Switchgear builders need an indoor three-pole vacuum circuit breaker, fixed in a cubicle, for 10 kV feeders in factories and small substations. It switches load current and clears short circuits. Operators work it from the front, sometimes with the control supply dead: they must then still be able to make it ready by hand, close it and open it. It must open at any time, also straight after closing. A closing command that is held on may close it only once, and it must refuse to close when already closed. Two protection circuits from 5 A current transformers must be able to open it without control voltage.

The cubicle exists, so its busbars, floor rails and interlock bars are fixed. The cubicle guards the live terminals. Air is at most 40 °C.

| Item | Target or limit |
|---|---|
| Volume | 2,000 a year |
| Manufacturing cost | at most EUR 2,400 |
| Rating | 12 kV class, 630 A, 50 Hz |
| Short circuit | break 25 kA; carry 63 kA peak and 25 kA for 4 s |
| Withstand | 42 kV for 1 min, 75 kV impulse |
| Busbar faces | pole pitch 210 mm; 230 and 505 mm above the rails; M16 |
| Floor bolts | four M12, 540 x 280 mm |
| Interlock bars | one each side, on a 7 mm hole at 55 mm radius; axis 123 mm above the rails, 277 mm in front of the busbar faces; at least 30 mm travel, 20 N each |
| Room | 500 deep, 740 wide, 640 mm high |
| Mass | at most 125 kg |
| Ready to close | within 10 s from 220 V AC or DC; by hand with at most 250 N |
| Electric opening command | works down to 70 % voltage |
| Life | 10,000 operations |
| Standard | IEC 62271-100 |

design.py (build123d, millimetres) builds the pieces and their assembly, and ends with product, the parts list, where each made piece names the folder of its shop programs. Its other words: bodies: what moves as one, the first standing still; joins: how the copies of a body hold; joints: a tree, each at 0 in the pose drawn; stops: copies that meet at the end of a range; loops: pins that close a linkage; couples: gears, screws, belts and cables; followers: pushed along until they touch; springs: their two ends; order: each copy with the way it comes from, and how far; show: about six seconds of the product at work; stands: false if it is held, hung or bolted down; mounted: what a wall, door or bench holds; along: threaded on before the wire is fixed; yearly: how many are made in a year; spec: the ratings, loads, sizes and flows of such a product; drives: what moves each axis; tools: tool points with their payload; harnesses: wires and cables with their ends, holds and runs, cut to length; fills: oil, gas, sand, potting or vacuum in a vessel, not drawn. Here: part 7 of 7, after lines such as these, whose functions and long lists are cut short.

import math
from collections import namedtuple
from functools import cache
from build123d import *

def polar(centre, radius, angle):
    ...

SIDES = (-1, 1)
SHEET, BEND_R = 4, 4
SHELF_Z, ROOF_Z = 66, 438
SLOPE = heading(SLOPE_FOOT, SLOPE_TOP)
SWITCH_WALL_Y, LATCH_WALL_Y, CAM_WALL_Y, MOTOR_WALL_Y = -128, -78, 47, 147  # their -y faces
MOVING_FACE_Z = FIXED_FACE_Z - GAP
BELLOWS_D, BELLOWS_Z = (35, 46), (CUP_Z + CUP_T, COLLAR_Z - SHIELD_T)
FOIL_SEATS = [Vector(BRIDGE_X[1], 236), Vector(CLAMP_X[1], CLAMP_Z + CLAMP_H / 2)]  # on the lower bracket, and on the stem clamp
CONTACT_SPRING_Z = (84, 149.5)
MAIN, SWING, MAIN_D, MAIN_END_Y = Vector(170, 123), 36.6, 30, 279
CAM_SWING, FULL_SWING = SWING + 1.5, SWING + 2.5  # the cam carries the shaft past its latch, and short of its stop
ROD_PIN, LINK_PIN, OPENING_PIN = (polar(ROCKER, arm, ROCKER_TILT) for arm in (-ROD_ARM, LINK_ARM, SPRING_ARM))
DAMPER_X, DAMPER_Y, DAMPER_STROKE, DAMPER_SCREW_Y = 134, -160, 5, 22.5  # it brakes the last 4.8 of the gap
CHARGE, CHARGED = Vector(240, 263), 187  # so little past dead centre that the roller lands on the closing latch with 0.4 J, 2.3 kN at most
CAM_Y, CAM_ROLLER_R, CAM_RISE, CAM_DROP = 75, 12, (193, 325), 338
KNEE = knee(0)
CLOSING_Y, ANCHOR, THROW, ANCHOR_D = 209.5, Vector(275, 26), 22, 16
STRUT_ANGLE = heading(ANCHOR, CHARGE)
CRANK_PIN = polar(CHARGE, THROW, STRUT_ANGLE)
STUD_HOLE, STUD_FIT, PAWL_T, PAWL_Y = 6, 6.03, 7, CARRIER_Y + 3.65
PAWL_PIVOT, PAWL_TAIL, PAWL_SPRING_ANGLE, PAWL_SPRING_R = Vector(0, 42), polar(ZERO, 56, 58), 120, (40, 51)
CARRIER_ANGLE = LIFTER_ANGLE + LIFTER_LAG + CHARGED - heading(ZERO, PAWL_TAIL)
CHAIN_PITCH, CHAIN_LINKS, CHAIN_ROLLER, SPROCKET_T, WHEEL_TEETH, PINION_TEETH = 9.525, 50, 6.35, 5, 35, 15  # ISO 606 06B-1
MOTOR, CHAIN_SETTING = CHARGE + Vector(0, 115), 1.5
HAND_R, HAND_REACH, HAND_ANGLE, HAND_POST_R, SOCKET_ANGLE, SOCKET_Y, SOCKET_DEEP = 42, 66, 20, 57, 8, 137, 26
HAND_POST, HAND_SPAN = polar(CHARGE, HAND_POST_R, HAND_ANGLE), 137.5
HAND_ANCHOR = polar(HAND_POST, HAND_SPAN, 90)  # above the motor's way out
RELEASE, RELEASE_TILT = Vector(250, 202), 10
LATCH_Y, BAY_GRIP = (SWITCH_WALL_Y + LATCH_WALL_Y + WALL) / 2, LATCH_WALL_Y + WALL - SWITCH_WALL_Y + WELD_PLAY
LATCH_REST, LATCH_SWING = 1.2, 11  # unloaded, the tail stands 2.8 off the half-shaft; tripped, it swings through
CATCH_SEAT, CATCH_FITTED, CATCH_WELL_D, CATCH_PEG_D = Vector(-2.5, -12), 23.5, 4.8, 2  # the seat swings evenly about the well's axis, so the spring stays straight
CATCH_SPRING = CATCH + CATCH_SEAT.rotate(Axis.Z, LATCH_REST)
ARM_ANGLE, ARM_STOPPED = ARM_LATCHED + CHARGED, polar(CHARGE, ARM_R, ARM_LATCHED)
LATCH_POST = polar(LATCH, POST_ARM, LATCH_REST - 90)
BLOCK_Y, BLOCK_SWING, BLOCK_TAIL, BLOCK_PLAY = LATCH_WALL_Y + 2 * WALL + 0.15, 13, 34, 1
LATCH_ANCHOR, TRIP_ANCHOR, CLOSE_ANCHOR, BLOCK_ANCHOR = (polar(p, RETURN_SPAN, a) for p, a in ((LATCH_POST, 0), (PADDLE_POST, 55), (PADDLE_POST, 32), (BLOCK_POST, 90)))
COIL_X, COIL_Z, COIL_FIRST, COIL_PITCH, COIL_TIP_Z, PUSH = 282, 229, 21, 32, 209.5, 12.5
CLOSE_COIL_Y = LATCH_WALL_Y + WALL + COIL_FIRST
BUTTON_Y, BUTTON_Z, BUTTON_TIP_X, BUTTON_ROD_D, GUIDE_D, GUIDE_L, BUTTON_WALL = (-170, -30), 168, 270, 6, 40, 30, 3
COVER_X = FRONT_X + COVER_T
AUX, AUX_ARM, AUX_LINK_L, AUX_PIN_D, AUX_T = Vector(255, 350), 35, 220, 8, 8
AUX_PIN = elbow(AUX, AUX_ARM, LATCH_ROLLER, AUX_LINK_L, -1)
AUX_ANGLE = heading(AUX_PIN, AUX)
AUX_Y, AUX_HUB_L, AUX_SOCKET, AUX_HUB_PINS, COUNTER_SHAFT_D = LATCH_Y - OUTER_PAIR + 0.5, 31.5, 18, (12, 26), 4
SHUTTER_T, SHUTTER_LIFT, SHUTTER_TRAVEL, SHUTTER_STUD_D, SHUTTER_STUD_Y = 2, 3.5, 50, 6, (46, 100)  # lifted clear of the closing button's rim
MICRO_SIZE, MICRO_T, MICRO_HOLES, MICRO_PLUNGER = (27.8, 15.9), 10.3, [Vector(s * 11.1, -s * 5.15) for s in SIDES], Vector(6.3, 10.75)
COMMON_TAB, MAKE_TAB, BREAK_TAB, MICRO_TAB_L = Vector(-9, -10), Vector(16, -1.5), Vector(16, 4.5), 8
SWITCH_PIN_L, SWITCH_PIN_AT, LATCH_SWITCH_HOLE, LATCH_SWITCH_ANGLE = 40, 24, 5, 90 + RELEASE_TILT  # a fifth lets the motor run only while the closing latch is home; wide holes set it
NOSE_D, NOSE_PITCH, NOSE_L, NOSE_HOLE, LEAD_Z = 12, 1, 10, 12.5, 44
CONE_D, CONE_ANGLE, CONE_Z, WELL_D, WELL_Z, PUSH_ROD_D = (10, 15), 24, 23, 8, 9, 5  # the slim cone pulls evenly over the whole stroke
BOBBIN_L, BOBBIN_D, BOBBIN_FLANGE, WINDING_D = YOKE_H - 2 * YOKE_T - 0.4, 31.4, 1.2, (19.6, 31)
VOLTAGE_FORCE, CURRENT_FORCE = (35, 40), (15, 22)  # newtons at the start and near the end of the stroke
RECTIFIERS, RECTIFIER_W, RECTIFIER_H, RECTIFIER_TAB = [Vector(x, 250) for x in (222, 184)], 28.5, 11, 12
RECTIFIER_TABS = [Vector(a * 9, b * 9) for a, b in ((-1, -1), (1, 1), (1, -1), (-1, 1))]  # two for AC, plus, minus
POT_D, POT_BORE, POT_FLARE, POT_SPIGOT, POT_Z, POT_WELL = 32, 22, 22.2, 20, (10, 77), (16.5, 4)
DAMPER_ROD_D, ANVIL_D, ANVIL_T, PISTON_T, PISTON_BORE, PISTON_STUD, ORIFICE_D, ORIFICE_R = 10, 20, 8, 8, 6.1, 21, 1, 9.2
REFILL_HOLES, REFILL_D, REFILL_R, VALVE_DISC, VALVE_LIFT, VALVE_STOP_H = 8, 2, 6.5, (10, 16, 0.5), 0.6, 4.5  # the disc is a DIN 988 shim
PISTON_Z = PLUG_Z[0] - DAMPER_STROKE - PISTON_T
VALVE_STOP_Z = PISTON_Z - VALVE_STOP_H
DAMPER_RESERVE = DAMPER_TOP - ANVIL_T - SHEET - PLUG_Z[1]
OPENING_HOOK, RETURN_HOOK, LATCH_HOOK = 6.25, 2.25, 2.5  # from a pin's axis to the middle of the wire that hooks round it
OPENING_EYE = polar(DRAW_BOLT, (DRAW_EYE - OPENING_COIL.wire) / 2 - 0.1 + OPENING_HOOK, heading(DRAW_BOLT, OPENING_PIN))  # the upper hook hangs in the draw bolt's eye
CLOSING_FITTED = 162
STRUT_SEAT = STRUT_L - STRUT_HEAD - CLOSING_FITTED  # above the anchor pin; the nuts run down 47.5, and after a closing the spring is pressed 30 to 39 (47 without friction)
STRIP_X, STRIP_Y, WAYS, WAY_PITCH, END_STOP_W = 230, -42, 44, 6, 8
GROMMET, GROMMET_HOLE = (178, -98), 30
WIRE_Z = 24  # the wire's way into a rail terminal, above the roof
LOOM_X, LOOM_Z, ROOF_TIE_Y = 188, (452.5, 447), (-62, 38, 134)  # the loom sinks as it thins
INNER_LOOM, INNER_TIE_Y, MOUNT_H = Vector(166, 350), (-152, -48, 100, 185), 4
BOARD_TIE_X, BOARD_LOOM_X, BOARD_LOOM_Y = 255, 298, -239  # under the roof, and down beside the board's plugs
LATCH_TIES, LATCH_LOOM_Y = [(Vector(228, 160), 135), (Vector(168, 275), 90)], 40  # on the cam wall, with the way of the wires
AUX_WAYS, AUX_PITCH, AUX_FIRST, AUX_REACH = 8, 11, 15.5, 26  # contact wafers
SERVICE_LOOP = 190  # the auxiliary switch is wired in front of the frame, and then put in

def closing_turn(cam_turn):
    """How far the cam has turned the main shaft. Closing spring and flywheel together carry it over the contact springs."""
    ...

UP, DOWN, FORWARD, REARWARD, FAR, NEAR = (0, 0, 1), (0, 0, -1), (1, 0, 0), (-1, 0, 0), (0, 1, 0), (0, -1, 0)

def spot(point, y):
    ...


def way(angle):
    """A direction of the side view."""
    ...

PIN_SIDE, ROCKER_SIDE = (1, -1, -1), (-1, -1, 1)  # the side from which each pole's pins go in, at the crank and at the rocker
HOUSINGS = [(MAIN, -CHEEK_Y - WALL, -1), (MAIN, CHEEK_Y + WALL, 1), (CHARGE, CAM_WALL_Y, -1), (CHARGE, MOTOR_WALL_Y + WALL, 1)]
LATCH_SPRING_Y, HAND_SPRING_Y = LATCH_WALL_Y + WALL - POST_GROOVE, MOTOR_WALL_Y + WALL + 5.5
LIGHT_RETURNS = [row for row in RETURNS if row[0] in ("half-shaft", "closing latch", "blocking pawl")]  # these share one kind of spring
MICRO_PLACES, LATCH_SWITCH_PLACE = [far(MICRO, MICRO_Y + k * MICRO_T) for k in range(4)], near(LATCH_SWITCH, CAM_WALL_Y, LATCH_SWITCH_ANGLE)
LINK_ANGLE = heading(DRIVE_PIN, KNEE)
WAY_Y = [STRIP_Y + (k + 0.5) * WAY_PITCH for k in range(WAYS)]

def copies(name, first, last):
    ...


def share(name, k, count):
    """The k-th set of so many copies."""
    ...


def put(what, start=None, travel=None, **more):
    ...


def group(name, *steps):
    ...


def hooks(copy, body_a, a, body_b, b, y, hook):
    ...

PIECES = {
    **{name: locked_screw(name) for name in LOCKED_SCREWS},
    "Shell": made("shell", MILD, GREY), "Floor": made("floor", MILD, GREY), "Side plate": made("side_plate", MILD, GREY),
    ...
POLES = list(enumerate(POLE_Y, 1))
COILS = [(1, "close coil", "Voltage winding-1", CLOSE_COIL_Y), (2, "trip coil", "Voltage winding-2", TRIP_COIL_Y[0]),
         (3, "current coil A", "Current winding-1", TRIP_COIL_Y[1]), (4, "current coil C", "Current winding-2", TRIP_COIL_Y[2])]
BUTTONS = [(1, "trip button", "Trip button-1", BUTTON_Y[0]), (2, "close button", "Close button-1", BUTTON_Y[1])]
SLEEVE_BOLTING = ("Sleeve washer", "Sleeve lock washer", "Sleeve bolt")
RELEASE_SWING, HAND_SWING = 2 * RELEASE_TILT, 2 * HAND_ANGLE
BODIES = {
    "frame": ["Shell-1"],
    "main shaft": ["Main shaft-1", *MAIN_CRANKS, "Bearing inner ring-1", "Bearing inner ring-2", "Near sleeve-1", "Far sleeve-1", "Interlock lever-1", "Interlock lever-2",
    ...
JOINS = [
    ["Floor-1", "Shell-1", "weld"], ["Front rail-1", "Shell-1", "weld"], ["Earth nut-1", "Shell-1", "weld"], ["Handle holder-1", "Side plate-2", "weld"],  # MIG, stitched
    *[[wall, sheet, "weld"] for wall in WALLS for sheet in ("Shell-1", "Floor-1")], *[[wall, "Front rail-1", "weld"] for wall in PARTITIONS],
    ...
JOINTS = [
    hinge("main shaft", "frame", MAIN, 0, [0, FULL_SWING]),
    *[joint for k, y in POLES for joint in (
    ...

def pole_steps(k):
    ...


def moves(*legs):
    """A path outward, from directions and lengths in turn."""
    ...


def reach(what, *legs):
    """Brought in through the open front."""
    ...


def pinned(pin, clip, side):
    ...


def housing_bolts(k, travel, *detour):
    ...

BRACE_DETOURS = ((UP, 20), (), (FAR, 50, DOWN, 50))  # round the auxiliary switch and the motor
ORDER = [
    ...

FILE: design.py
    group("refill valve", put("Valve stop-1"), put("Valve disc-1", UP, 10)),
    group("piston", put("Damper plug-1"), put("Damper seal-1", UP, 15), put("Damper rod-1", UP, 65), put("Damper piston-1", DOWN, 25), put("@refill valve", DOWN, 20), put("Piston nut-1", DOWN, 15)),
    group("damper", put("Damper foot-1"), put("Damper body-1", UP, 10), put("Damper spring-1", UP, 70), put("Plug washer-1", UP, 10), put("@piston", UP, 60)),
    reach("@damper", way(45), 42), reach(copies("Damper screw", 1, 2), UP, 35),
    group("drive link", put("Link stud-1"), *[put(f"{name}-{k}", way(LINK_ANGLE + 180 * k), 25) for name in ("Link locknut", "Link fork") for k in (1, 2)]),
    *[group(f"bearing {k}", put(f"Bearing housing-{k}"), put([f"Bearing outer ring-{k}", f"Bearing inner ring-{k}"], (0, HOUSINGS[k - 1][2], 0), 20)) for k in (1, 2, 3)],
    group("main shaft", put("Main shaft-1"), put("Pole crank-2", FAR, 300), put("Drive crank-1", FAR, 230), put("Pole crank-3", FAR, 90), put("Blocking crank-1", NEAR, 235),
          put("Latch crank-2", NEAR, 210), put("Latch crank-1", NEAR, 190), put("Damper crank-1", NEAR, 140), put("Pole crank-1", NEAR, 90),
          put("@bearing 1", NEAR, 50), put("@bearing 2", FAR, 50), put("Shaft circlip-1", NEAR, 25), put("Shaft circlip-2", FAR, 25), put(copies("Sleeve key", 1, 2), FORWARD, 10),
          *[step for (k, _), side in zip(POLES, PIN_SIDE) for step in (put(f"@link {k}", DOWN, 50), *pinned(f"Short pin-{k}", f"Pin clip-{k}", side))],
          put("@drive link", UP, 50), *pinned("Short pin-4", "Pin clip-4", 1),
          put(["Latch roller-1", "Auxiliary link-1", "Short spacer-2"], FORWARD, 40), *pinned("Link pin-8", "Pin clip-12", -1)),
    reach("@main shaft"), *housing_bolts(1, 14.5, way(SLOPE), 15), *housing_bolts(2, 14.5, way(SLOPE), 15),
    reach("Shaft saddle-1", UP, 25), reach(copies("Saddle screw", 1, 2), NEAR, 17),
    *[step for k, side, out in zip((1, 2, 3), ROCKER_SIDE, (55, 40, 55)) for step in (reach(f"Link pin-{k}", (0, side, 0), out), put(f"Pin clip-{k + 4}", FORWARD, 15))],
    group("cam lever", put("Lever hub-4"), put("Cam lever-1", NEAR, 10), put("Cam lever-2", FAR, 10)),
    reach("@cam lever", UP, 50), reach(["Short spacer-1", "Long spacer-1", "Cam roller-1"], UP, 40),
    reach("Cam lever pin-1", NEAR, 112, UP, 5), put("Pin clip-20", FORWARD, 15), reach("Link pin-7", FAR, 40), put("Pin clip-11", FORWARD, 15), reach(copies("Tie mount", 9, 10), NEAR, 5),
    # Half-shaft and latches
    group("blocking pawl", put("Blocking pawl-1"), put("Spring post-1", NEAR, 10)), reach("@blocking pawl", FAR, 17), reach("Stop pin-1", NEAR, 67, DOWN, 12), put("Pin clip-19", FORWARD, 15),
    *[group(f"paddle {k}", put(f"Release paddle-{k}"), put(hubs, REARWARD, 30), put(share("Paddle screw", k, 4), way(RELEASE_TILT), 14),
            put(f"Stop post-{k}", side, 20))
      for k, hubs, side in ((1, ["Paddle hub-1", "Paddle hub-2"], FAR), (2, ["Paddle hub-3", "Closing latch-1"], NEAR))],
    reach("@paddle 1", NEAR, 17), reach("@paddle 2", FAR, 17), reach("Release spacer-1"), put("Closing shaft-1", NEAR, 360), put("Half-shaft-1", NEAR, 220),
    reach("Switch pin-1", FAR, 50),
    reach(copies("Hub pin", 1, 3), way(180 + RELEASE_TILT), 22, UP, 25), put(copies("Half-shaft clip", 1, 2), FORWARD, 15),
    group("holding pawl", put("Holding pawl-1"), put("Holding pawl peg-1", way(LATCH_REST), 10)),
    group("holding latch", put("Holding latch-1"), put("Spring post-2", FAR, 20), *[put(part, way(LATCH_REST + 180), 30) for part in ("Holding pawl spring-1", "@holding pawl")],
          put("Holding pawl pin-1", FAR, 15)),
    reach("@holding latch", DOWN, 8), reach(copies("Latch spacer", 1, 2)), reach(copies("Bay pin", 1, 3), NEAR, 61, DOWN, 12), put(copies("Pin clip", 16, 18), FORWARD, 15),
    reach(["Spring post-4", "Spring post-7"], NEAR, 13), reach("Spring post-6", NEAR, 13, UP, 10), reach("Spring post-3", FAR, 12),
    # Charging shaft and motor
    group("backstop", put("Bearing housing-4"), put(["Backstop outer ring-1", "Backstop inner ring-1"], FAR, 20)),
    group("hand lever", put("Hand lever-1"), put(["Hand clutch-1", "Hand clutch inner ring-1"], NEAR, 25)),
    group("ratchet", put("Ratchet wheel-1"), put("Chain wheel-1", FAR, 35), put(copies("Wheel pin", 1, 2), FAR, 20), put("Thrust washer-1", FAR, 25), put("@hand lever", FAR, 25)),
    group("pawl", put("Drive pawl-1"), put("Spring peg-1", way(CARRIER_ANGLE + PAWL_SPRING_ANGLE), 10)),
    group("pawl carrier", put("Pawl carrier-1"), put("Spring peg-2", way(CARRIER_ANGLE + PAWL_SPRING_ANGLE), 10), put("@pawl", FAR, 15), put("Pivot stud-1", FAR, 20),
          put("Pawl spring-1", FAR, 10)),
    group("arm roller", put("Roller stud-1"), put("Needle cage-1", FAR, 20), put("Arm roller-1", FAR, 20)),
    group("latch arm", put("Latch arm-1"), put("@arm roller", NEAR, 20), put("Stud clip-1", way(ARM_ANGLE), 15), put("Charge flag-1", FAR, 10),
          put(share("Flag screw", 2, 2), FAR, 20)),
    group("charging shaft", put("Charging shaft-1"), put("Spring crank-1", FAR, 20), put("Crank pin-1", FAR, 20), put("Shaft shim-1", NEAR, 220), put("@backstop", NEAR, 220),
          put("Wheel journal-1", NEAR, 200), put("@ratchet", NEAR, 210), put("Shaft key-1", way(CARRIER_ANGLE), 10), put("@pawl carrier", NEAR, 160), put("Closing cam-1", NEAR, 130),
          put("Cam spacer-1", NEAR, 115), put("Shaft circlip-3", NEAR, 100), put("@bearing 3", NEAR, 100)),
    put("@charging shaft", FORWARD, 140, turn={"at": spot(CHARGE, 0), "axis": FAR, "angle": 60}),  # the cam's lobe passes over its roller
    *housing_bolts(3, 14.5, UP, 15), *housing_bolts(4, 38, UP, 15),
    reach("@latch arm", NEAR, 71.5, UP, 60), reach("Arm pin-1", way(CARRIER_ANGLE + 180), 50), reach("Switch drum-1", NEAR, 33), reach("Drum pin-1", way(CARRIER_ANGLE + 90), 40),
    reach("Pawl lifter-1", UP, 40), reach("Lifter screw-1", NEAR, 22, UP, 20), reach("Stop post-3", FAR, 19, way(HAND_ANGLE), 20), reach("Spring post-5", FAR, 19, DOWN, 25),
    group("freewheel", put("Motor sprocket-1"), put("Motor clutch-1", NEAR, 30)),
    group("motor", put(["Motor case-1", "Motor shaft-1"]), put("@freewheel", NEAR, 40), put("Sprocket washer-1", NEAR, 15), put("Sprocket clip-1", NEAR, 15)),
    reach("@motor"), reach(copies("Motor screw", 1, 4), NEAR, 50), put("Chain-1", in_place="opened"),
    group("spring rod", put("Spring rod-1"), put(["Crank bearing outer ring-1", "Crank bearing inner ring-1"], FAR, 15)),
    group("closing spring", put("Spring guide-1"), *[put(part, way(STRUT_ANGLE), 150) for part in ("Spring nut-1", "Spring nut-2", "Spring seat-1", "Closing spring-1", "@spring rod")]),
    put("@closing spring", path=moves(FAR, 17, FORWARD, 120), turn={"at": spot(CRANK_PIN, 0), "axis": FAR, "angle": -70}),  # hung on the crank pin, and swung down
    reach(["Inner anchor spacer-1", "Outer anchor spacer-1"], way(19), 45), reach("Anchor pin-1", NEAR, 102, way(19), 45), put("Anchor clip-1", FORWARD, 15), reach("Crank circlip-1", FAR, 25),
    put([*copies("Return spring", 1, 3), "Latch spring-1"], FORWARD, 100), reach("Hand lever spring-1", FAR, 8, DOWN, 15),
    # Coils and switches
    reach(copies("Rectifier", 1, 2), NEAR, 5), reach(copies("Rectifier screw", 1, 2), NEAR, 35),
    group("microswitches", put("Microswitch bracket-1"), *[put([f"Microswitch-{k}", f"Microswitch lever-{k}"], FAR, 15) for k in range(1, 5)],
          put(copies("Microswitch screw", 1, 2), FAR, 50)),
    reach("@microswitches", UP, 15), reach(share("Wall screw", 3, 2), FAR, 12.5, UP, 30),
    reach(["Latch switch-1", "Latch switch lever-1"]), reach(copies("Latch switch screw", 1, 2), FAR, 26), reach(copies("Latch switch nut", 1, 2), NEAR, 10),
    *[step for k, name, winding, _ in COILS for step in (
        group(f"bobbin {k}", put(f"Bobbin-{k}"), put(winding, in_place="wound")),
        group(f"armature {k}", put(f"Armature-{k}"), put(f"Push rod-{k}", DOWN, 15), put(f"Residual shim-{k}", DOWN, 60)),
        group(name, put(f"Solenoid yoke-{k}"), put(f"@bobbin {k}", REARWARD, 40), *[put(f"Solenoid {part}-{k}", UP, 95) for part in ("liner", "core", "spring")],
              put(f"@armature {k}", UP, 105), put(f"Push rod clip-{k}", REARWARD, 15)))],
    *[step for k, bracket, coils, nuts, side in ((1, "Trip coil bracket-1", COILS[1:], (2, 4), NEAR), (2, "Close coil bracket-1", COILS[:1], (1, 1), FAR)) for step in (
        group(f"coils {k}", put(bracket), *[put(f"@{name}", UP, 25) for _, name, _, _ in coils], *[put(copies(name, *nuts), DOWN, 20) for name in ("Solenoid washer", "Solenoid nut")]),
        reach(f"@coils {k}"), reach(share("Wall screw", k, 2), side, 12.5, UP, 90))],
    put("Terminal rail-1", UP, 10), put(copies("Rail screw", 1, 2), UP, 15),
    *[put(block, FAR, 300) for block in ("End stop-1", *copies("Rail terminal", 1, WAYS), "End stop-2")],
    put(copies("Tie mount", 1, 3), UP, 10), put("Grommet-1", UP, 15),
    # The harness is laid now, while a hand still passes over the trip coils
    group("auxiliary lever", put("Auxiliary lever-1"), put("Auxiliary hub-1", FAR, 15), put("Position flag-1", FAR, 30), put(share("Flag screw", 1, 2), FAR, 20)),
    reach("@auxiliary lever"), reach("Auxiliary pin-1", FAR, 19, UP, 10), put("Auxiliary clip-1", FORWARD, 15),
    reach(["Auxiliary switch-1", "Auxiliary switch shaft-1"], NEAR, 36), reach("Auxiliary screw-1", FAR, 14.5, DOWN, 34), reach("Auxiliary screw-2", FAR, 14.5),
    reach(["Counter-1", "Counter shaft-1"], FAR, 22), reach(copies("Counter screw", 1, 2), NEAR, 13, UP, 40), reach(copies("Lever pin", 1, 2), way(AUX_ANGLE + 90), 40),
    group("board", put("Board carrier-1"), put(copies("Carrier insert", 1, 3), NEAR, 10), put("Control board-1", FAR, 15), put(copies("Board screw", 1, 6), FAR, 15)),
    reach("@board"), put(copies("Carrier screw", 1, 3), NEAR, 20),
    # Poles
    *[step for k, pin_path in enumerate((moves(NEAR, 42, UP, 15, NEAR, 70), moves(NEAR, 41, DOWN, 45), moves(FAR, 42, UP, 15, FAR, 70)), 1) for step in (
        *pole_steps(k), put(f"@pole {k}", UP, 100),
        put(share("Pole bolt", k, 5)[:4], DOWN, 90), reach(f"Pole bolt-{5 * k}", FORWARD, 26, *BRACE_DETOURS[k - 1]),
        put(f"Link pin-{k + 3}", path=pin_path), put(f"Pin clip-{k + 7}", FORWARD, 15))],
    *[put(copies(name, 1, 6), REARWARD, 45) for name in ("Busbar washer", "Busbar lock washer", "Busbar screw")], put(copies("Pole cap", 1, 3), UP, 25),
    # Side levers, earth bolt, cover and handle
    *[step for k, sleeve, side in ((1, "Near sleeve-1", NEAR), (2, "Far sleeve-1", FAR)) for step in (
        group(f"interlock {k}", put(sleeve), put(f"Interlock lever-{k}", side, 10)), put(f"@interlock {k}", side, 40), *[put(f"{name}-{k}", side, 80) for name in SLEEVE_BOLTING])],
    *[put(name, REARWARD, 30) for name in ("Earth tag-1", "Earth washer-1", "Earth bolt-1")],
    *[group(name, put(button), put(f"Button rod-{k}", REARWARD, 20)) for k, name, button, _ in BUTTONS],

    group("cover", put("Front cover-1"), put("Flag mask-1", REARWARD, 10), put(copies("Shutter stud", 1, 2), FORWARD, 10), put(copies("Window pane", 1, 3), path=moves(REARWARD, 5, UP, 40)),
          put(copies("Button guide", 1, 2), FORWARD, 35), put(copies("Button nut", 1, 2), REARWARD, 35),
          put(copies("Button spring", 1, 2), FORWARD, 35), put("@trip button", FORWARD, 50), put("@close button", FORWARD, 50), put(copies("Button clip", 1, 2), NEAR, 15),
          put("Shutter-1", FORWARD, 20), put(copies("Shutter clip", 1, 2), NEAR, 15)),
    put("@cover", FORWARD, 50), put(copies("Cover screw", 1, 4), FORWARD, 15), put("Hole plug-1", FAR, 15),
    group("handle", put("Charging handle-1"), put("Handle grip-1", way(SLOPE + 180), 50)), put("@handle", FAR, 60), put("Holder screw-1", way(SLOPE + 90), 12),
]


def wire_end(copy, by, out, pins):
    return {"on": copy, "by": by, "at": [sum(c) / len(pins) for c in zip(*pins)], "out": out, "pins": {str(n): list(p) for n, p in enumerate(pins, 1)}}


def tab_end(copy, place, out, tabs):
    return wire_end(copy, "spade 4.8", out, [(place * Pos(tab.X, tab.Y, MICRO_T / 2)).position for tab in tabs])


def dressed(*via, cover=None):
    return {"via": list(via), "dressed": True, **({"cover": cover} if cover else {})}


def on_roof(y):
    return [LOOM_X, y, LOOM_Z[0] + (LOOM_Z[1] - LOOM_Z[0]) * (y - ROOF_TIE_Y[0]) / (ROOF_TIE_Y[-1] - ROOF_TIE_Y[0])]


def strip_pin(n):
    return f"X{(n - 1) // 4}.{(n - 1) % 4 + 1}"


def aux_pin(kind, wafer, pole):
    return f"{kind} {wafer // 4}.{2 * (wafer % 4) + pole}"


# The cubicle fuses and feeds these circuits at the front of the rail terminals:
#   1-4    current transformers, 5 A AC, 2.5 mm2: rectifiers 1 and 2, current coils of phases A and C. The cubicle's overcurrent relay shunts
#          each pair until it operates, and the opening breaker ends the current, so the coils never carry load current
#   5-6    motor, 220 V AC or DC, 0.5 A for 6 s: microswitches 1 and 2 (open when charged), latch switch, rectifier J1, gear motor.
#          A held button or a stuck coil keeps the latch switch open, so the spring isn't charged to fire again
#   7-8    trip, 220 V, 0.54 A: rectifier J2, a make contact, trip coil
#   9-10   close, 220 V, 0.54 A: rectifier J3, anti-pump relay, microswitch 3 (shut when charged), a break contact, closing coil.
#          The break contact cuts the coil at mid-stroke; the microswitch opens 15 ms later, without current
#   11-13  "spring charged" from microswitch 4;  14-39  six make and seven break contacts;  40-44 spare
FREE_CONTACTS = [aux_pin(kind, wafer, pole) for kind, first in (("make", 2), ("break", 1)) for wafer in range(first, AUX_WAYS) for pole in (1, 2)]
CONTROL_WIRES = [
    ("MOTOR_L", strip_pin(5), "common 1.1"), ("MOTOR_N", strip_pin(6), "common 2.1"), ("MOTOR_RUN", "throw 1.1", "common 5.1"),
    ("MOTOR_A", "throw 5.1", "J1.2"), ("MOTOR_B", "throw 2.1", "J1.3"), ("MOTOR_PLUS", "J1.1", "motor.1"), ("MOTOR_MINUS", "J1.4", "motor.2"),
    ("TRIP_A", strip_pin(7), "J2.2"), ("TRIP_B", strip_pin(8), "J2.3"), ("TRIP_PLUS", "J2.1", aux_pin("make", 0, 1)),
    ("TRIP_COIL", aux_pin("make", 0, 2), "trip coil.1"), ("TRIP_MINUS", "trip coil.2", "J2.4"),
    ("CLOSE_A", strip_pin(9), "J3.4"), ("CLOSE_B", strip_pin(10), "J3.5"), ("CLOSE_OUT", "J3.2", "common 3.1"), ("CLOSE_READY", "throw 3.1", aux_pin("break", 0, 1)),
    ("CLOSE_COIL", aux_pin("break", 0, 2), "close coil.1"), ("CLOSE_MINUS", "close coil.2", "J3.6"),
    ("CLOSE_PLUS", "J3.3", aux_pin("make", 1, 1)), ("PUMP", aux_pin("make", 1, 2), "J3.1"),
    ("SPRING", strip_pin(11), "common 4.1"), ("CHARGED", strip_pin(12), "throw 4.1"), ("DISCHARGED", strip_pin(13), "throw 4.2"),
    *[(f"AUX{n}", strip_pin(n), pin) for n, pin in enumerate(FREE_CONTACTS, 14)]]
WIRED_Y = WAY_Y[:13 + len(FREE_CONTACTS)]
SETS = [WIRED_Y[n:n + 4] for n in range(0, len(WIRED_Y), 4)]
SET_Y = [sum(ys) / len(ys) for ys in SETS]
ROOF_STOPS = sorted([*[(y, f"tie {k}") for k, y in enumerate(ROOF_TIE_Y, 1)], *[(y - 16, f"branch {k}") for k, y in enumerate(SET_Y[:-1])]])
WAFER_Y = [SWITCH_WALL_Y - AUX_FIRST - k * AUX_PITCH for k in range(AUX_WAYS)]
SWITCHES = [  # number, copy, place, the ways that common and throws point, and the throws that are wired
    *[(k, f"Microswitch-{k}", MICRO_PLACES[k - 1], (UP, FORWARD), tabs) for k, tabs in enumerate(([MAKE_TAB], [MAKE_TAB], [BREAK_TAB], [BREAK_TAB, MAKE_TAB]), 1)],
    (5, "Latch switch-1", LATCH_SWITCH_PLACE, (way(LATCH_SWITCH_ANGLE - 90), way(LATCH_SWITCH_ANGLE)), [MAKE_TAB])]
WRAP = "grey spiral"
HARNESS = {
    "name": "Secondary wiring", "after": "Grommet-1",
    "ends": {
        **{f"X{k}": wire_end(f"Rail terminal-{4 * k + 2}", "ferrule", REARWARD, [(STRIP_X - 13.5, y, ROOF_Z + WIRE_Z) for y in ys]) for k, ys in enumerate(SETS)},
        **{f"{kind} {k}": wire_end("Auxiliary switch-1", "ferrule", out, [(AUX.X + out[0] * AUX_REACH, y, AUX.Y + s * 5) for y in WAFER_Y[4 * k:4 * k + 4] for s in SIDES])
           for kind, out in (("make", REARWARD), ("break", FORWARD)) for k in (0, 1)},
        **{name: wire_end(winding, "lead", REARWARD, [(COIL_X - WINDING_D[1] / 2, y + s * 2, COIL_Z + LEAD_Z) for s in SIDES]) for _, name, winding, y in COILS},
        **{f"rectifier {k}": wire_end(f"Rectifier-{k}", "spade 6.3", NEAR, [spot(p + tab, SWITCH_WALL_Y - RECTIFIER_H - RECTIFIER_TAB / 2) for tab in RECTIFIER_TABS])
           for k, p in enumerate(RECTIFIERS, 1)},
        **{f"common {k}": tab_end(copy, place, ways[0], [COMMON_TAB]) for k, copy, place, ways, _ in SWITCHES},
        **{f"throw {k}": tab_end(copy, place, ways[1], tabs) for k, copy, place, ways, tabs in SWITCHES},
        **{ref: {"board": "Control board-1", "ref": ref, "out": FORWARD, "keyed": f"coding key at pole {k}"} for k, ref in enumerate(("J1", "J2", "J3"), 1)},
        "motor": wire_end("Motor case-1", "lead", REARWARD, [(MOTOR.X - 32, 255 + s * 2, MOTOR.Y) for s in SIDES])},
    "holds": {
        **{name: {"at": on_roof(y), "along": FAR} for y, name in ROOF_STOPS},
        **{f"tie {k}": {"tie": f"Tie mount-{k}", "at": on_roof(y), "along": FAR} for k, y in enumerate(ROOF_TIE_Y, 1)},
        **{f"tie {k}": {"tie": f"Tie mount-{k}", "at": [x, y, INNER_LOOM.Y], "along": FAR} for k, (x, y) in enumerate(zip((INNER_LOOM.X, 160, 157, 157), INNER_TIE_Y), 4)},
        **{name: {"at": spot(INNER_LOOM, y), "along": NEAR} for name, y in (("switch 0", -172), ("switch 1", -204), ("board", -232))},
        "tie 8": {"tie": "Tie mount-8", "at": [BOARD_TIE_X, BOARD_LOOM_Y, 423], "along": FORWARD},
        **{f"tie {k}": {"tie": f"Tie mount-{k}", "at": spot(p, LATCH_LOOM_Y), "along": way(angle)} for k, (p, angle) in enumerate(LATCH_TIES, 9)},
        **{f"plug {k}": {"at": [BOARD_LOOM_X, BOARD_LOOM_Y, z], "along": DOWN} for k, z in ((1, 394), (2, 362), (3, 280))},
        "drop": {"at": [*GROMMET, 410], "along": DOWN},
        "over": {"at": [272, -182, 392], "along": FORWARD},
        "coils": {"at": [226, -182, 273], "along": FORWARD},
        "rectifiers": {"at": [203, -205, 250], "along": FAR},
        "spring switches": {"at": [160, -28, INNER_LOOM.Y], "along": FAR},
        "commons": {"at": [200, -19, 345], "along": FORWARD},
        "throws": {"at": [250, -14, 326], "along": FORWARD},
        "cam wall": {"at": spot(INNER_LOOM, 20), "along": FAR},
        "latch": {"at": [278, LATCH_LOOM_Y, 136], "along": FORWARD}},
    "runs": [
        *[dressed(a, y1 - y0, b, cover=WRAP) for (y0, a), (y1, b) in zip(ROOF_STOPS, ROOF_STOPS[1:])],
        dressed("branch 0", 62, [177, SET_Y[0] - 5, 455], [177, SET_Y[0] + 2, 467], [191, SET_Y[0] + 2, 472], "X0"),  # the thicker yellow wires take a wider loop
        *[dressed(f"branch {k}", 57, [178, y - 6, 459], [188, y, 472], f"X{k}") for k, y in enumerate(SET_Y[1:-1], 1)],
        dressed(ROOF_STOPS[-1][1], 76, [178, SET_Y[-1] - 6, 459], [188, SET_Y[-1], 472], f"X{len(SETS) - 1}"),
        dressed("tie 1", 67, [182, -82, 450], [*GROMMET, ROOF_Z - 2], "drop", cover=WRAP),
        dressed("drop", 96, [180, -102, 378], [180, -124, 356], "tie 4", 20, "switch 0", 32, "switch 1", 28, "board", cover=WRAP),
        *[dressed(f"switch {k}", SERVICE_LOOP, [169, y, 285], [186, y, 264], [203, y, 285], [206, y, 335], f"make {k}") for k, y in enumerate((-166, -206))],
        dressed("switch 0", 122, [215, -182, 390], "over", cover=WRAP),
        dressed("over", 70, [299, -166, 375], "break 0"), dressed("over", 70, [299, -198, 375], "break 1"),
        dressed("board", 138, [170, -250, 315], [192, -240, 260], "rectifiers", cover=WRAP),
        *[dressed("rectifiers", 58, f"rectifier {k}") for k in (1, 2)], dressed("rectifiers", 40, "coils"),
        *[dressed("coils", length, name) for length, (_, name, *_) in zip((56, 42, 54), COILS[1:])],
        dressed("board", 130, [205, BOARD_LOOM_Y, 362], [222, BOARD_LOOM_Y, 412], "tie 8", 55, "plug 1", 32, "plug 2", 82, "plug 3", cover=WRAP),  # clear of a hook in the lifting hole
        *[dressed(f"plug {k}", 32, f"J{k}") for k in (1, 2, 3)],
        dressed("drop", 96, [178, -94, 374], [174, -75, 354], "tie 5", 20, "spring switches", cover=WRAP),
        dressed("spring switches", 42, "commons", 58, [225, -10, 343], "throws"),
        *[run for k, y in enumerate((-27, -21, -14, -6), 1) for run in (dressed("commons", 35, f"common {k}"), dressed("throws", 52, [272, y, 313], f"throw {k}"))],
        dressed("spring switches", 155, [190, -36, 345], [225, CLOSE_COIL_Y, 325], [235, CLOSE_COIL_Y, 280], "close coil"),
        dressed("spring switches", 48, "cam wall", 82, [170, 50, INNER_LOOM.Y], "tie 6", 88, [168, 150, INNER_LOOM.Y], "tie 7", 112, [162, 245, 355], "motor", cover="sleeve"),
        dressed("cam wall", 78, "tie 10", 132, [174, LATCH_LOOM_Y, 245], [196, LATCH_LOOM_Y, 198], "tie 9", 58, [255, LATCH_LOOM_Y, 138], "latch", cover="sleeve"),
        dressed("latch", 53, [304, LATCH_LOOM_Y, 142], [305, LATCH_LOOM_Y, 156], "common 5"), dressed("latch", 101, [298, 32, 160], [290, LATCH_LOOM_Y, 195], [274, LATCH_LOOM_Y, 203], "throw 5")],
    "wires": [
        *[[f"CT{n + 1}", strip_pin(n + 1), f"rectifier {n // 2 + 1}.{n % 2 + 1}", "2.5 mm2 yellow", 5] for n in range(4)],
        *[[f"RELEASE{n + 1}", f"rectifier {n // 2 + 1}.{n % 2 + 3}", f"{COILS[2 + n // 2][1]}.{n % 2 + 1}", "1 mm2 black", 5] for n in range(4)],
        *[[*wire, "1 mm2 black", 1] for wire in CONTROL_WIRES]],
}

product = {
    "name": "fixed vacuum circuit breaker 10 kV 630 A",
    "yearly": 2000,
    "pieces": PIECES, "bodies": BODIES, "joins": JOINS, "joints": JOINTS,
    "loops": [
        *[{"between": [f"link {k}", f"rocker {k}"], "at": spot(LINK_PIN, y), "axis": FAR} for k, y in POLES],
        *[{"between": [f"rod {k}", f"rocker {k}"], "type": "slot", "at": spot(ROD_PIN, y), "axis": FAR, "along": FORWARD} for k, y in POLES],
        {"between": ["spring rod", "charging shaft"], "at": spot(CRANK_PIN, CLOSING_Y), "axis": FAR},
        {"between": ["drive link", "cam lever"], "at": spot(KNEE, CAM_Y), "axis": FAR},
        {"between": ["auxiliary link", "auxiliary switch"], "at": spot(AUX_PIN, AUX_Y), "axis": FAR}],
    # The chain drives the ratchet, and its pawl the shaft, as far as dead centre; in closing the shaft runs ahead and the motor stands
    "couples": [{"follows": "motor", "drive": "charging shaft", "ratio": WHEEL_TEETH / PINION_TEETH, "between": ["Motor sprocket-1", "Chain wheel-1"], "belt": "Chain-1"}],
    "followers": [
        *[{"joint": f"contact {k}", "between": [f"Moving contact-{k}", f"Fixed contact-{k}"], "toward": 1} for k, _ in POLES],
        {"joint": "damper", "between": ["Damper rod-1", "Damper crank-1"], "toward": 1},
        {"joint": "pawl", "between": ["Drive pawl-1", "Ratchet wheel-1", "Pawl lifter-1"], "toward": -1},
        {"joint": "holding pawl", "between": ["Holding pawl-1", "Latch roller-1"], "toward": 1},
        {"joint": "half-shaft", "between": ["Release paddle-1", "Button rod-1", *copies("Push rod", 2, 4)], "toward": -1},
        {"joint": "closing latch", "between": ["Release paddle-2", "Button rod-2", "Push rod-1"], "toward": -1},
        {"joint": "blocking pawl", "between": ["Blocking pawl-1", "Blocking crank-1", "Paddle hub-3"], "toward": -1},
        *[{"joint": f"microswitch {k}", "between": [f"Microswitch lever-{k}", "Switch drum-1"], "toward": 1} for k in range(1, 5)],
        {"joint": "latch switch", "between": ["Latch switch lever-1", "Switch pin-1"], "toward": -1}],
    "stops": [
        {"joint": "main shaft", "at": 0, "between": ["Latch crank-1", "Stop pin-1"]}, {"joint": "main shaft", "at": FULL_SWING, "between": ["Latch crank-1", "Bay pin-2"]},
        *[{"joint": "holding latch", "at": at, "between": ["Holding latch-1", pin]} for at, pin in ((0, "Bay pin-2"), (LATCH_REST + LATCH_SWING, "Bay pin-3"))],
        {"joint": "holding pawl", "at": 0, "between": ["Holding pawl-1", "Holding latch-1"]},
        {"joint": "blocking pawl", "at": -BLOCK_SWING, "between": ["Spring post-1", "Latch wall-1"]},
        *[{"joint": "shutter", "at": at, "between": ["Shutter-1", f"Shutter stud-{k}"]} for k, at in ((1, 0), (2, -SHUTTER_TRAVEL))],
        *[{"joint": "hand lever", "at": at, "between": ["Stop post-3", "Motor wall-1"]} for at in (0, HAND_SWING)],
        *[{"joint": "half-shaft", "at": at, "between": ["Stop post-1", "Switch wall-1"]} for at in (0, RELEASE_SWING)],
        *[{"joint": "closing latch", "at": at, "between": ["Stop post-2", "Latch wall-1"]} for at in (0, RELEASE_SWING)],
        *[{"joint": name, "at": at, "between": [f"{piece}-{k}", f"Solenoid core-{k}"]} for k, name, _, _ in COILS for at, piece in ((0, "Push rod clip"), (PUSH, "Residual shim"))],
        *[{"joint": "refill valve", "at": at, "between": ["Valve disc-1", piece]} for at, piece in ((0, "Valve stop-1"), (VALVE_LIFT, "Damper piston-1"))],
        *[{"joint": "damper", "at": at, "between": [piece, "Damper plug-1"]} for at, piece in ((-DAMPER_RESERVE, "Damper rod-1"), (DAMPER_STROKE, "Damper piston-1"))],
        *[{"joint": name, "at": at, "between": [piece, f"Button guide-{k}"]} for k, name, button, _ in BUTTONS for at, piece in ((0, f"Button clip-{k}"), (PUSH, button))]],
    "springs": [
        {"copy": "Closing spring-1", **{end: [body, spot(polar(ANCHOR, STRUT_SEAT + up, STRUT_ANGLE), CLOSING_Y)]
                                        for end, body, up in (("from", "spring guide", 0), ("to", "spring rod", CLOSING_FITTED))}},
        *[spring for k, y in POLES for spring in (
            hooks(f"Opening spring-{k}", f"rocker {k}", OPENING_PIN, "frame", OPENING_EYE, y, OPENING_HOOK),
            {"copy": f"Contact spring-{k}", "from": [f"rod {k}", [0, y, CONTACT_SPRING_Z[0]]], "to": [f"contact {k}", [0, y, CONTACT_SPRING_Z[1]]]},
            {"copy": f"Bellows-{k}", "from": ["frame", [0, y, BELLOWS_Z[0]]], "to": [f"contact {k}", [0, y, BELLOWS_Z[1]]]},
            {"copy": f"Flexible link-{k}", "from": ["frame", spot(FOIL_SEATS[0], y)], "to": [f"contact {k}", spot(FOIL_SEATS[1], y)]})],
        *[hooks(f"Return spring-{k}", "frame", b, body, a, y, RETURN_HOOK) for k, (body, a, _, b, _, y) in enumerate(LIGHT_RETURNS, 1)],
        hooks("Hand lever spring-1", "frame", HAND_ANCHOR, "hand lever", HAND_POST, HAND_SPRING_Y, RETURN_HOOK),
        hooks("Latch spring-1", "frame", LATCH_ANCHOR, "holding latch", LATCH_POST, LATCH_SPRING_Y, LATCH_HOOK),
        {"copy": "Holding pawl spring-1", "from": ["holding pawl", spot(CATCH_SPRING, LATCH_Y)], "to": ["holding latch", spot(polar(CATCH_SPRING, CATCH_FITTED, LATCH_REST), LATCH_Y)]},
        *[{"copy": f"Solenoid spring-{k}", "from": ["frame", [COIL_X, y, COIL_Z + WELL_Z]], "to": [name, [COIL_X, y, COIL_Z + CONE_Z + PUSH]]} for k, name, _, y in COILS],
        {"copy": "Damper spring-1", "from": ["frame", [DAMPER_X, DAMPER_Y, SHEET + POT_Z[0]]], "to": ["damper", [DAMPER_X, DAMPER_Y, SHEET + VALVE_STOP_Z]]},
        {"copy": "Pawl spring-1", **{end: [body, spot(polar(CHARGE, r, CARRIER_ANGLE + PAWL_SPRING_ANGLE), PAWL_Y)]
                                     for end, body, r in zip(("from", "to"), ("pawl", "charging shaft"), PAWL_SPRING_R)}},
        *[{"copy": f"Button spring-{k}", "from": ["frame", [COVER_X + BUTTON_WALL - GUIDE_L, y, BUTTON_Z]], "to": [name, [COVER_X, y, BUTTON_Z]]} for k, name, _, y in BUTTONS]],
    "drives": [
        {"joint": "charging shaft", "by": ["Motor case-1", "Motor shaft-1"], "rated": 52, "peak": 55, "speed": 31, "brake": False},  # a backstop holds it
        *[{"joint": name, "by": [f"Solenoid yoke-{k}", f"Armature-{k}"], "rated": start, "peak": end, "speed": 800, "brake": False}
          for (k, name, _, _), (start, end) in zip(COILS, 2 * [VOLTAGE_FORCE] + 2 * [CURRENT_FORCE])]],
    "tools": [{"on": f"Moving contact-{k}", "at": [0, y, MOVING_FACE_Z], "payload_kg": 0} for k, y in POLES],
    "fills": [*[{"in": f"Envelope-{k}", "of": "vacuum", "litres": 0.45} for k, _ in POLES], {"in": "Damper body-1", "of": "mineral oil", "litres": 0.0135}],
    "harnesses": [HARNESS],
    "order": ORDER,
    "show": [
        {"move": {"shutter": -SHUTTER_TRAVEL}, "seconds": 0.3},
        {"move": {"hand lever": HAND_SWING, "charging shaft": HAND_SWING}, "seconds": 0.5},
        {"move": {"hand lever": 0, "charging shaft": CHARGED, "shutter": 0}, "seconds": 1.3},
        {"move": {"close button": PUSH, "close coil": PUSH}, "seconds": 0.4},
        *[{"move": {"charging shaft": turn - 1, "main shaft": closing_turn(turn)}, "seconds": 0.11, "steady": True} for turn in range(CAM_RISE[0] + 12, CAM_RISE[1] + 1, 12)],
        {"move": {"charging shaft": 360, "close button": 0, "close coil": 0}, "seconds": 0.4},
        {"move": {"main shaft": SWING, "holding latch": LATCH_REST}, "seconds": 0.4},  # closed: the shaft settles on pawl, latch and half-shaft
        {"move": {"trip button": PUSH, "trip coil": PUSH}, "seconds": 0.4},
        {"move": {"holding latch": LATCH_REST + LATCH_SWING, "main shaft": SWING - 2}, "seconds": 0.2},
        {"move": {"main shaft": 0}, "seconds": 0.8},
        {"move": {"holding latch": 0}, "seconds": 0.2},
        {"move": {"trip button": 0, "trip coil": 0}, "seconds": 0.3}],
    "stands": False, "mounted": ["Floor-1"],
    "spec": {
        "grams": 114000,
        "size": [449, 664, 573.5], "volts": 10000, "amps": 630, "hz": 50, "ka": 25, "bil_kv": 75, "watts_lost": 60, "cooling": "AN", "ip": "IP00",
        "mates": [*[[f"Terminal-{k}", "M16"] for k in range(1, 7)], *[[f"Busbar screw-{k}", "stud M16"] for k in range(1, 7)], ["Earth bolt-1", "stud M12"]],
        "swap": {"pull": UP, "grip": "Side plate-1", "release": "busbar screws and four M12 floor bolts, from below", "live": False, "tools": True},
        "flows": [{"of": "oil", "bar": 120, "in": [DAMPER_X + ORIFICE_R, DAMPER_Y, SHEET + PISTON_Z - 2], "out": [DAMPER_X + ORIFICE_R, DAMPER_Y, SHEET + PISTON_Z + PISTON_T + 2],
                   "bore": ORIFICE_D}],
        "work": [{"drive": "main shaft", "by": "spring", "out": "rod 2", "travel": 14.5, "newtons": 2450}],
        "loads": [{"joint": "charging shaft", "newton_metres": 50}, {"on": "Terminal-4", "newtons": 500, "way": FAR}]},
}
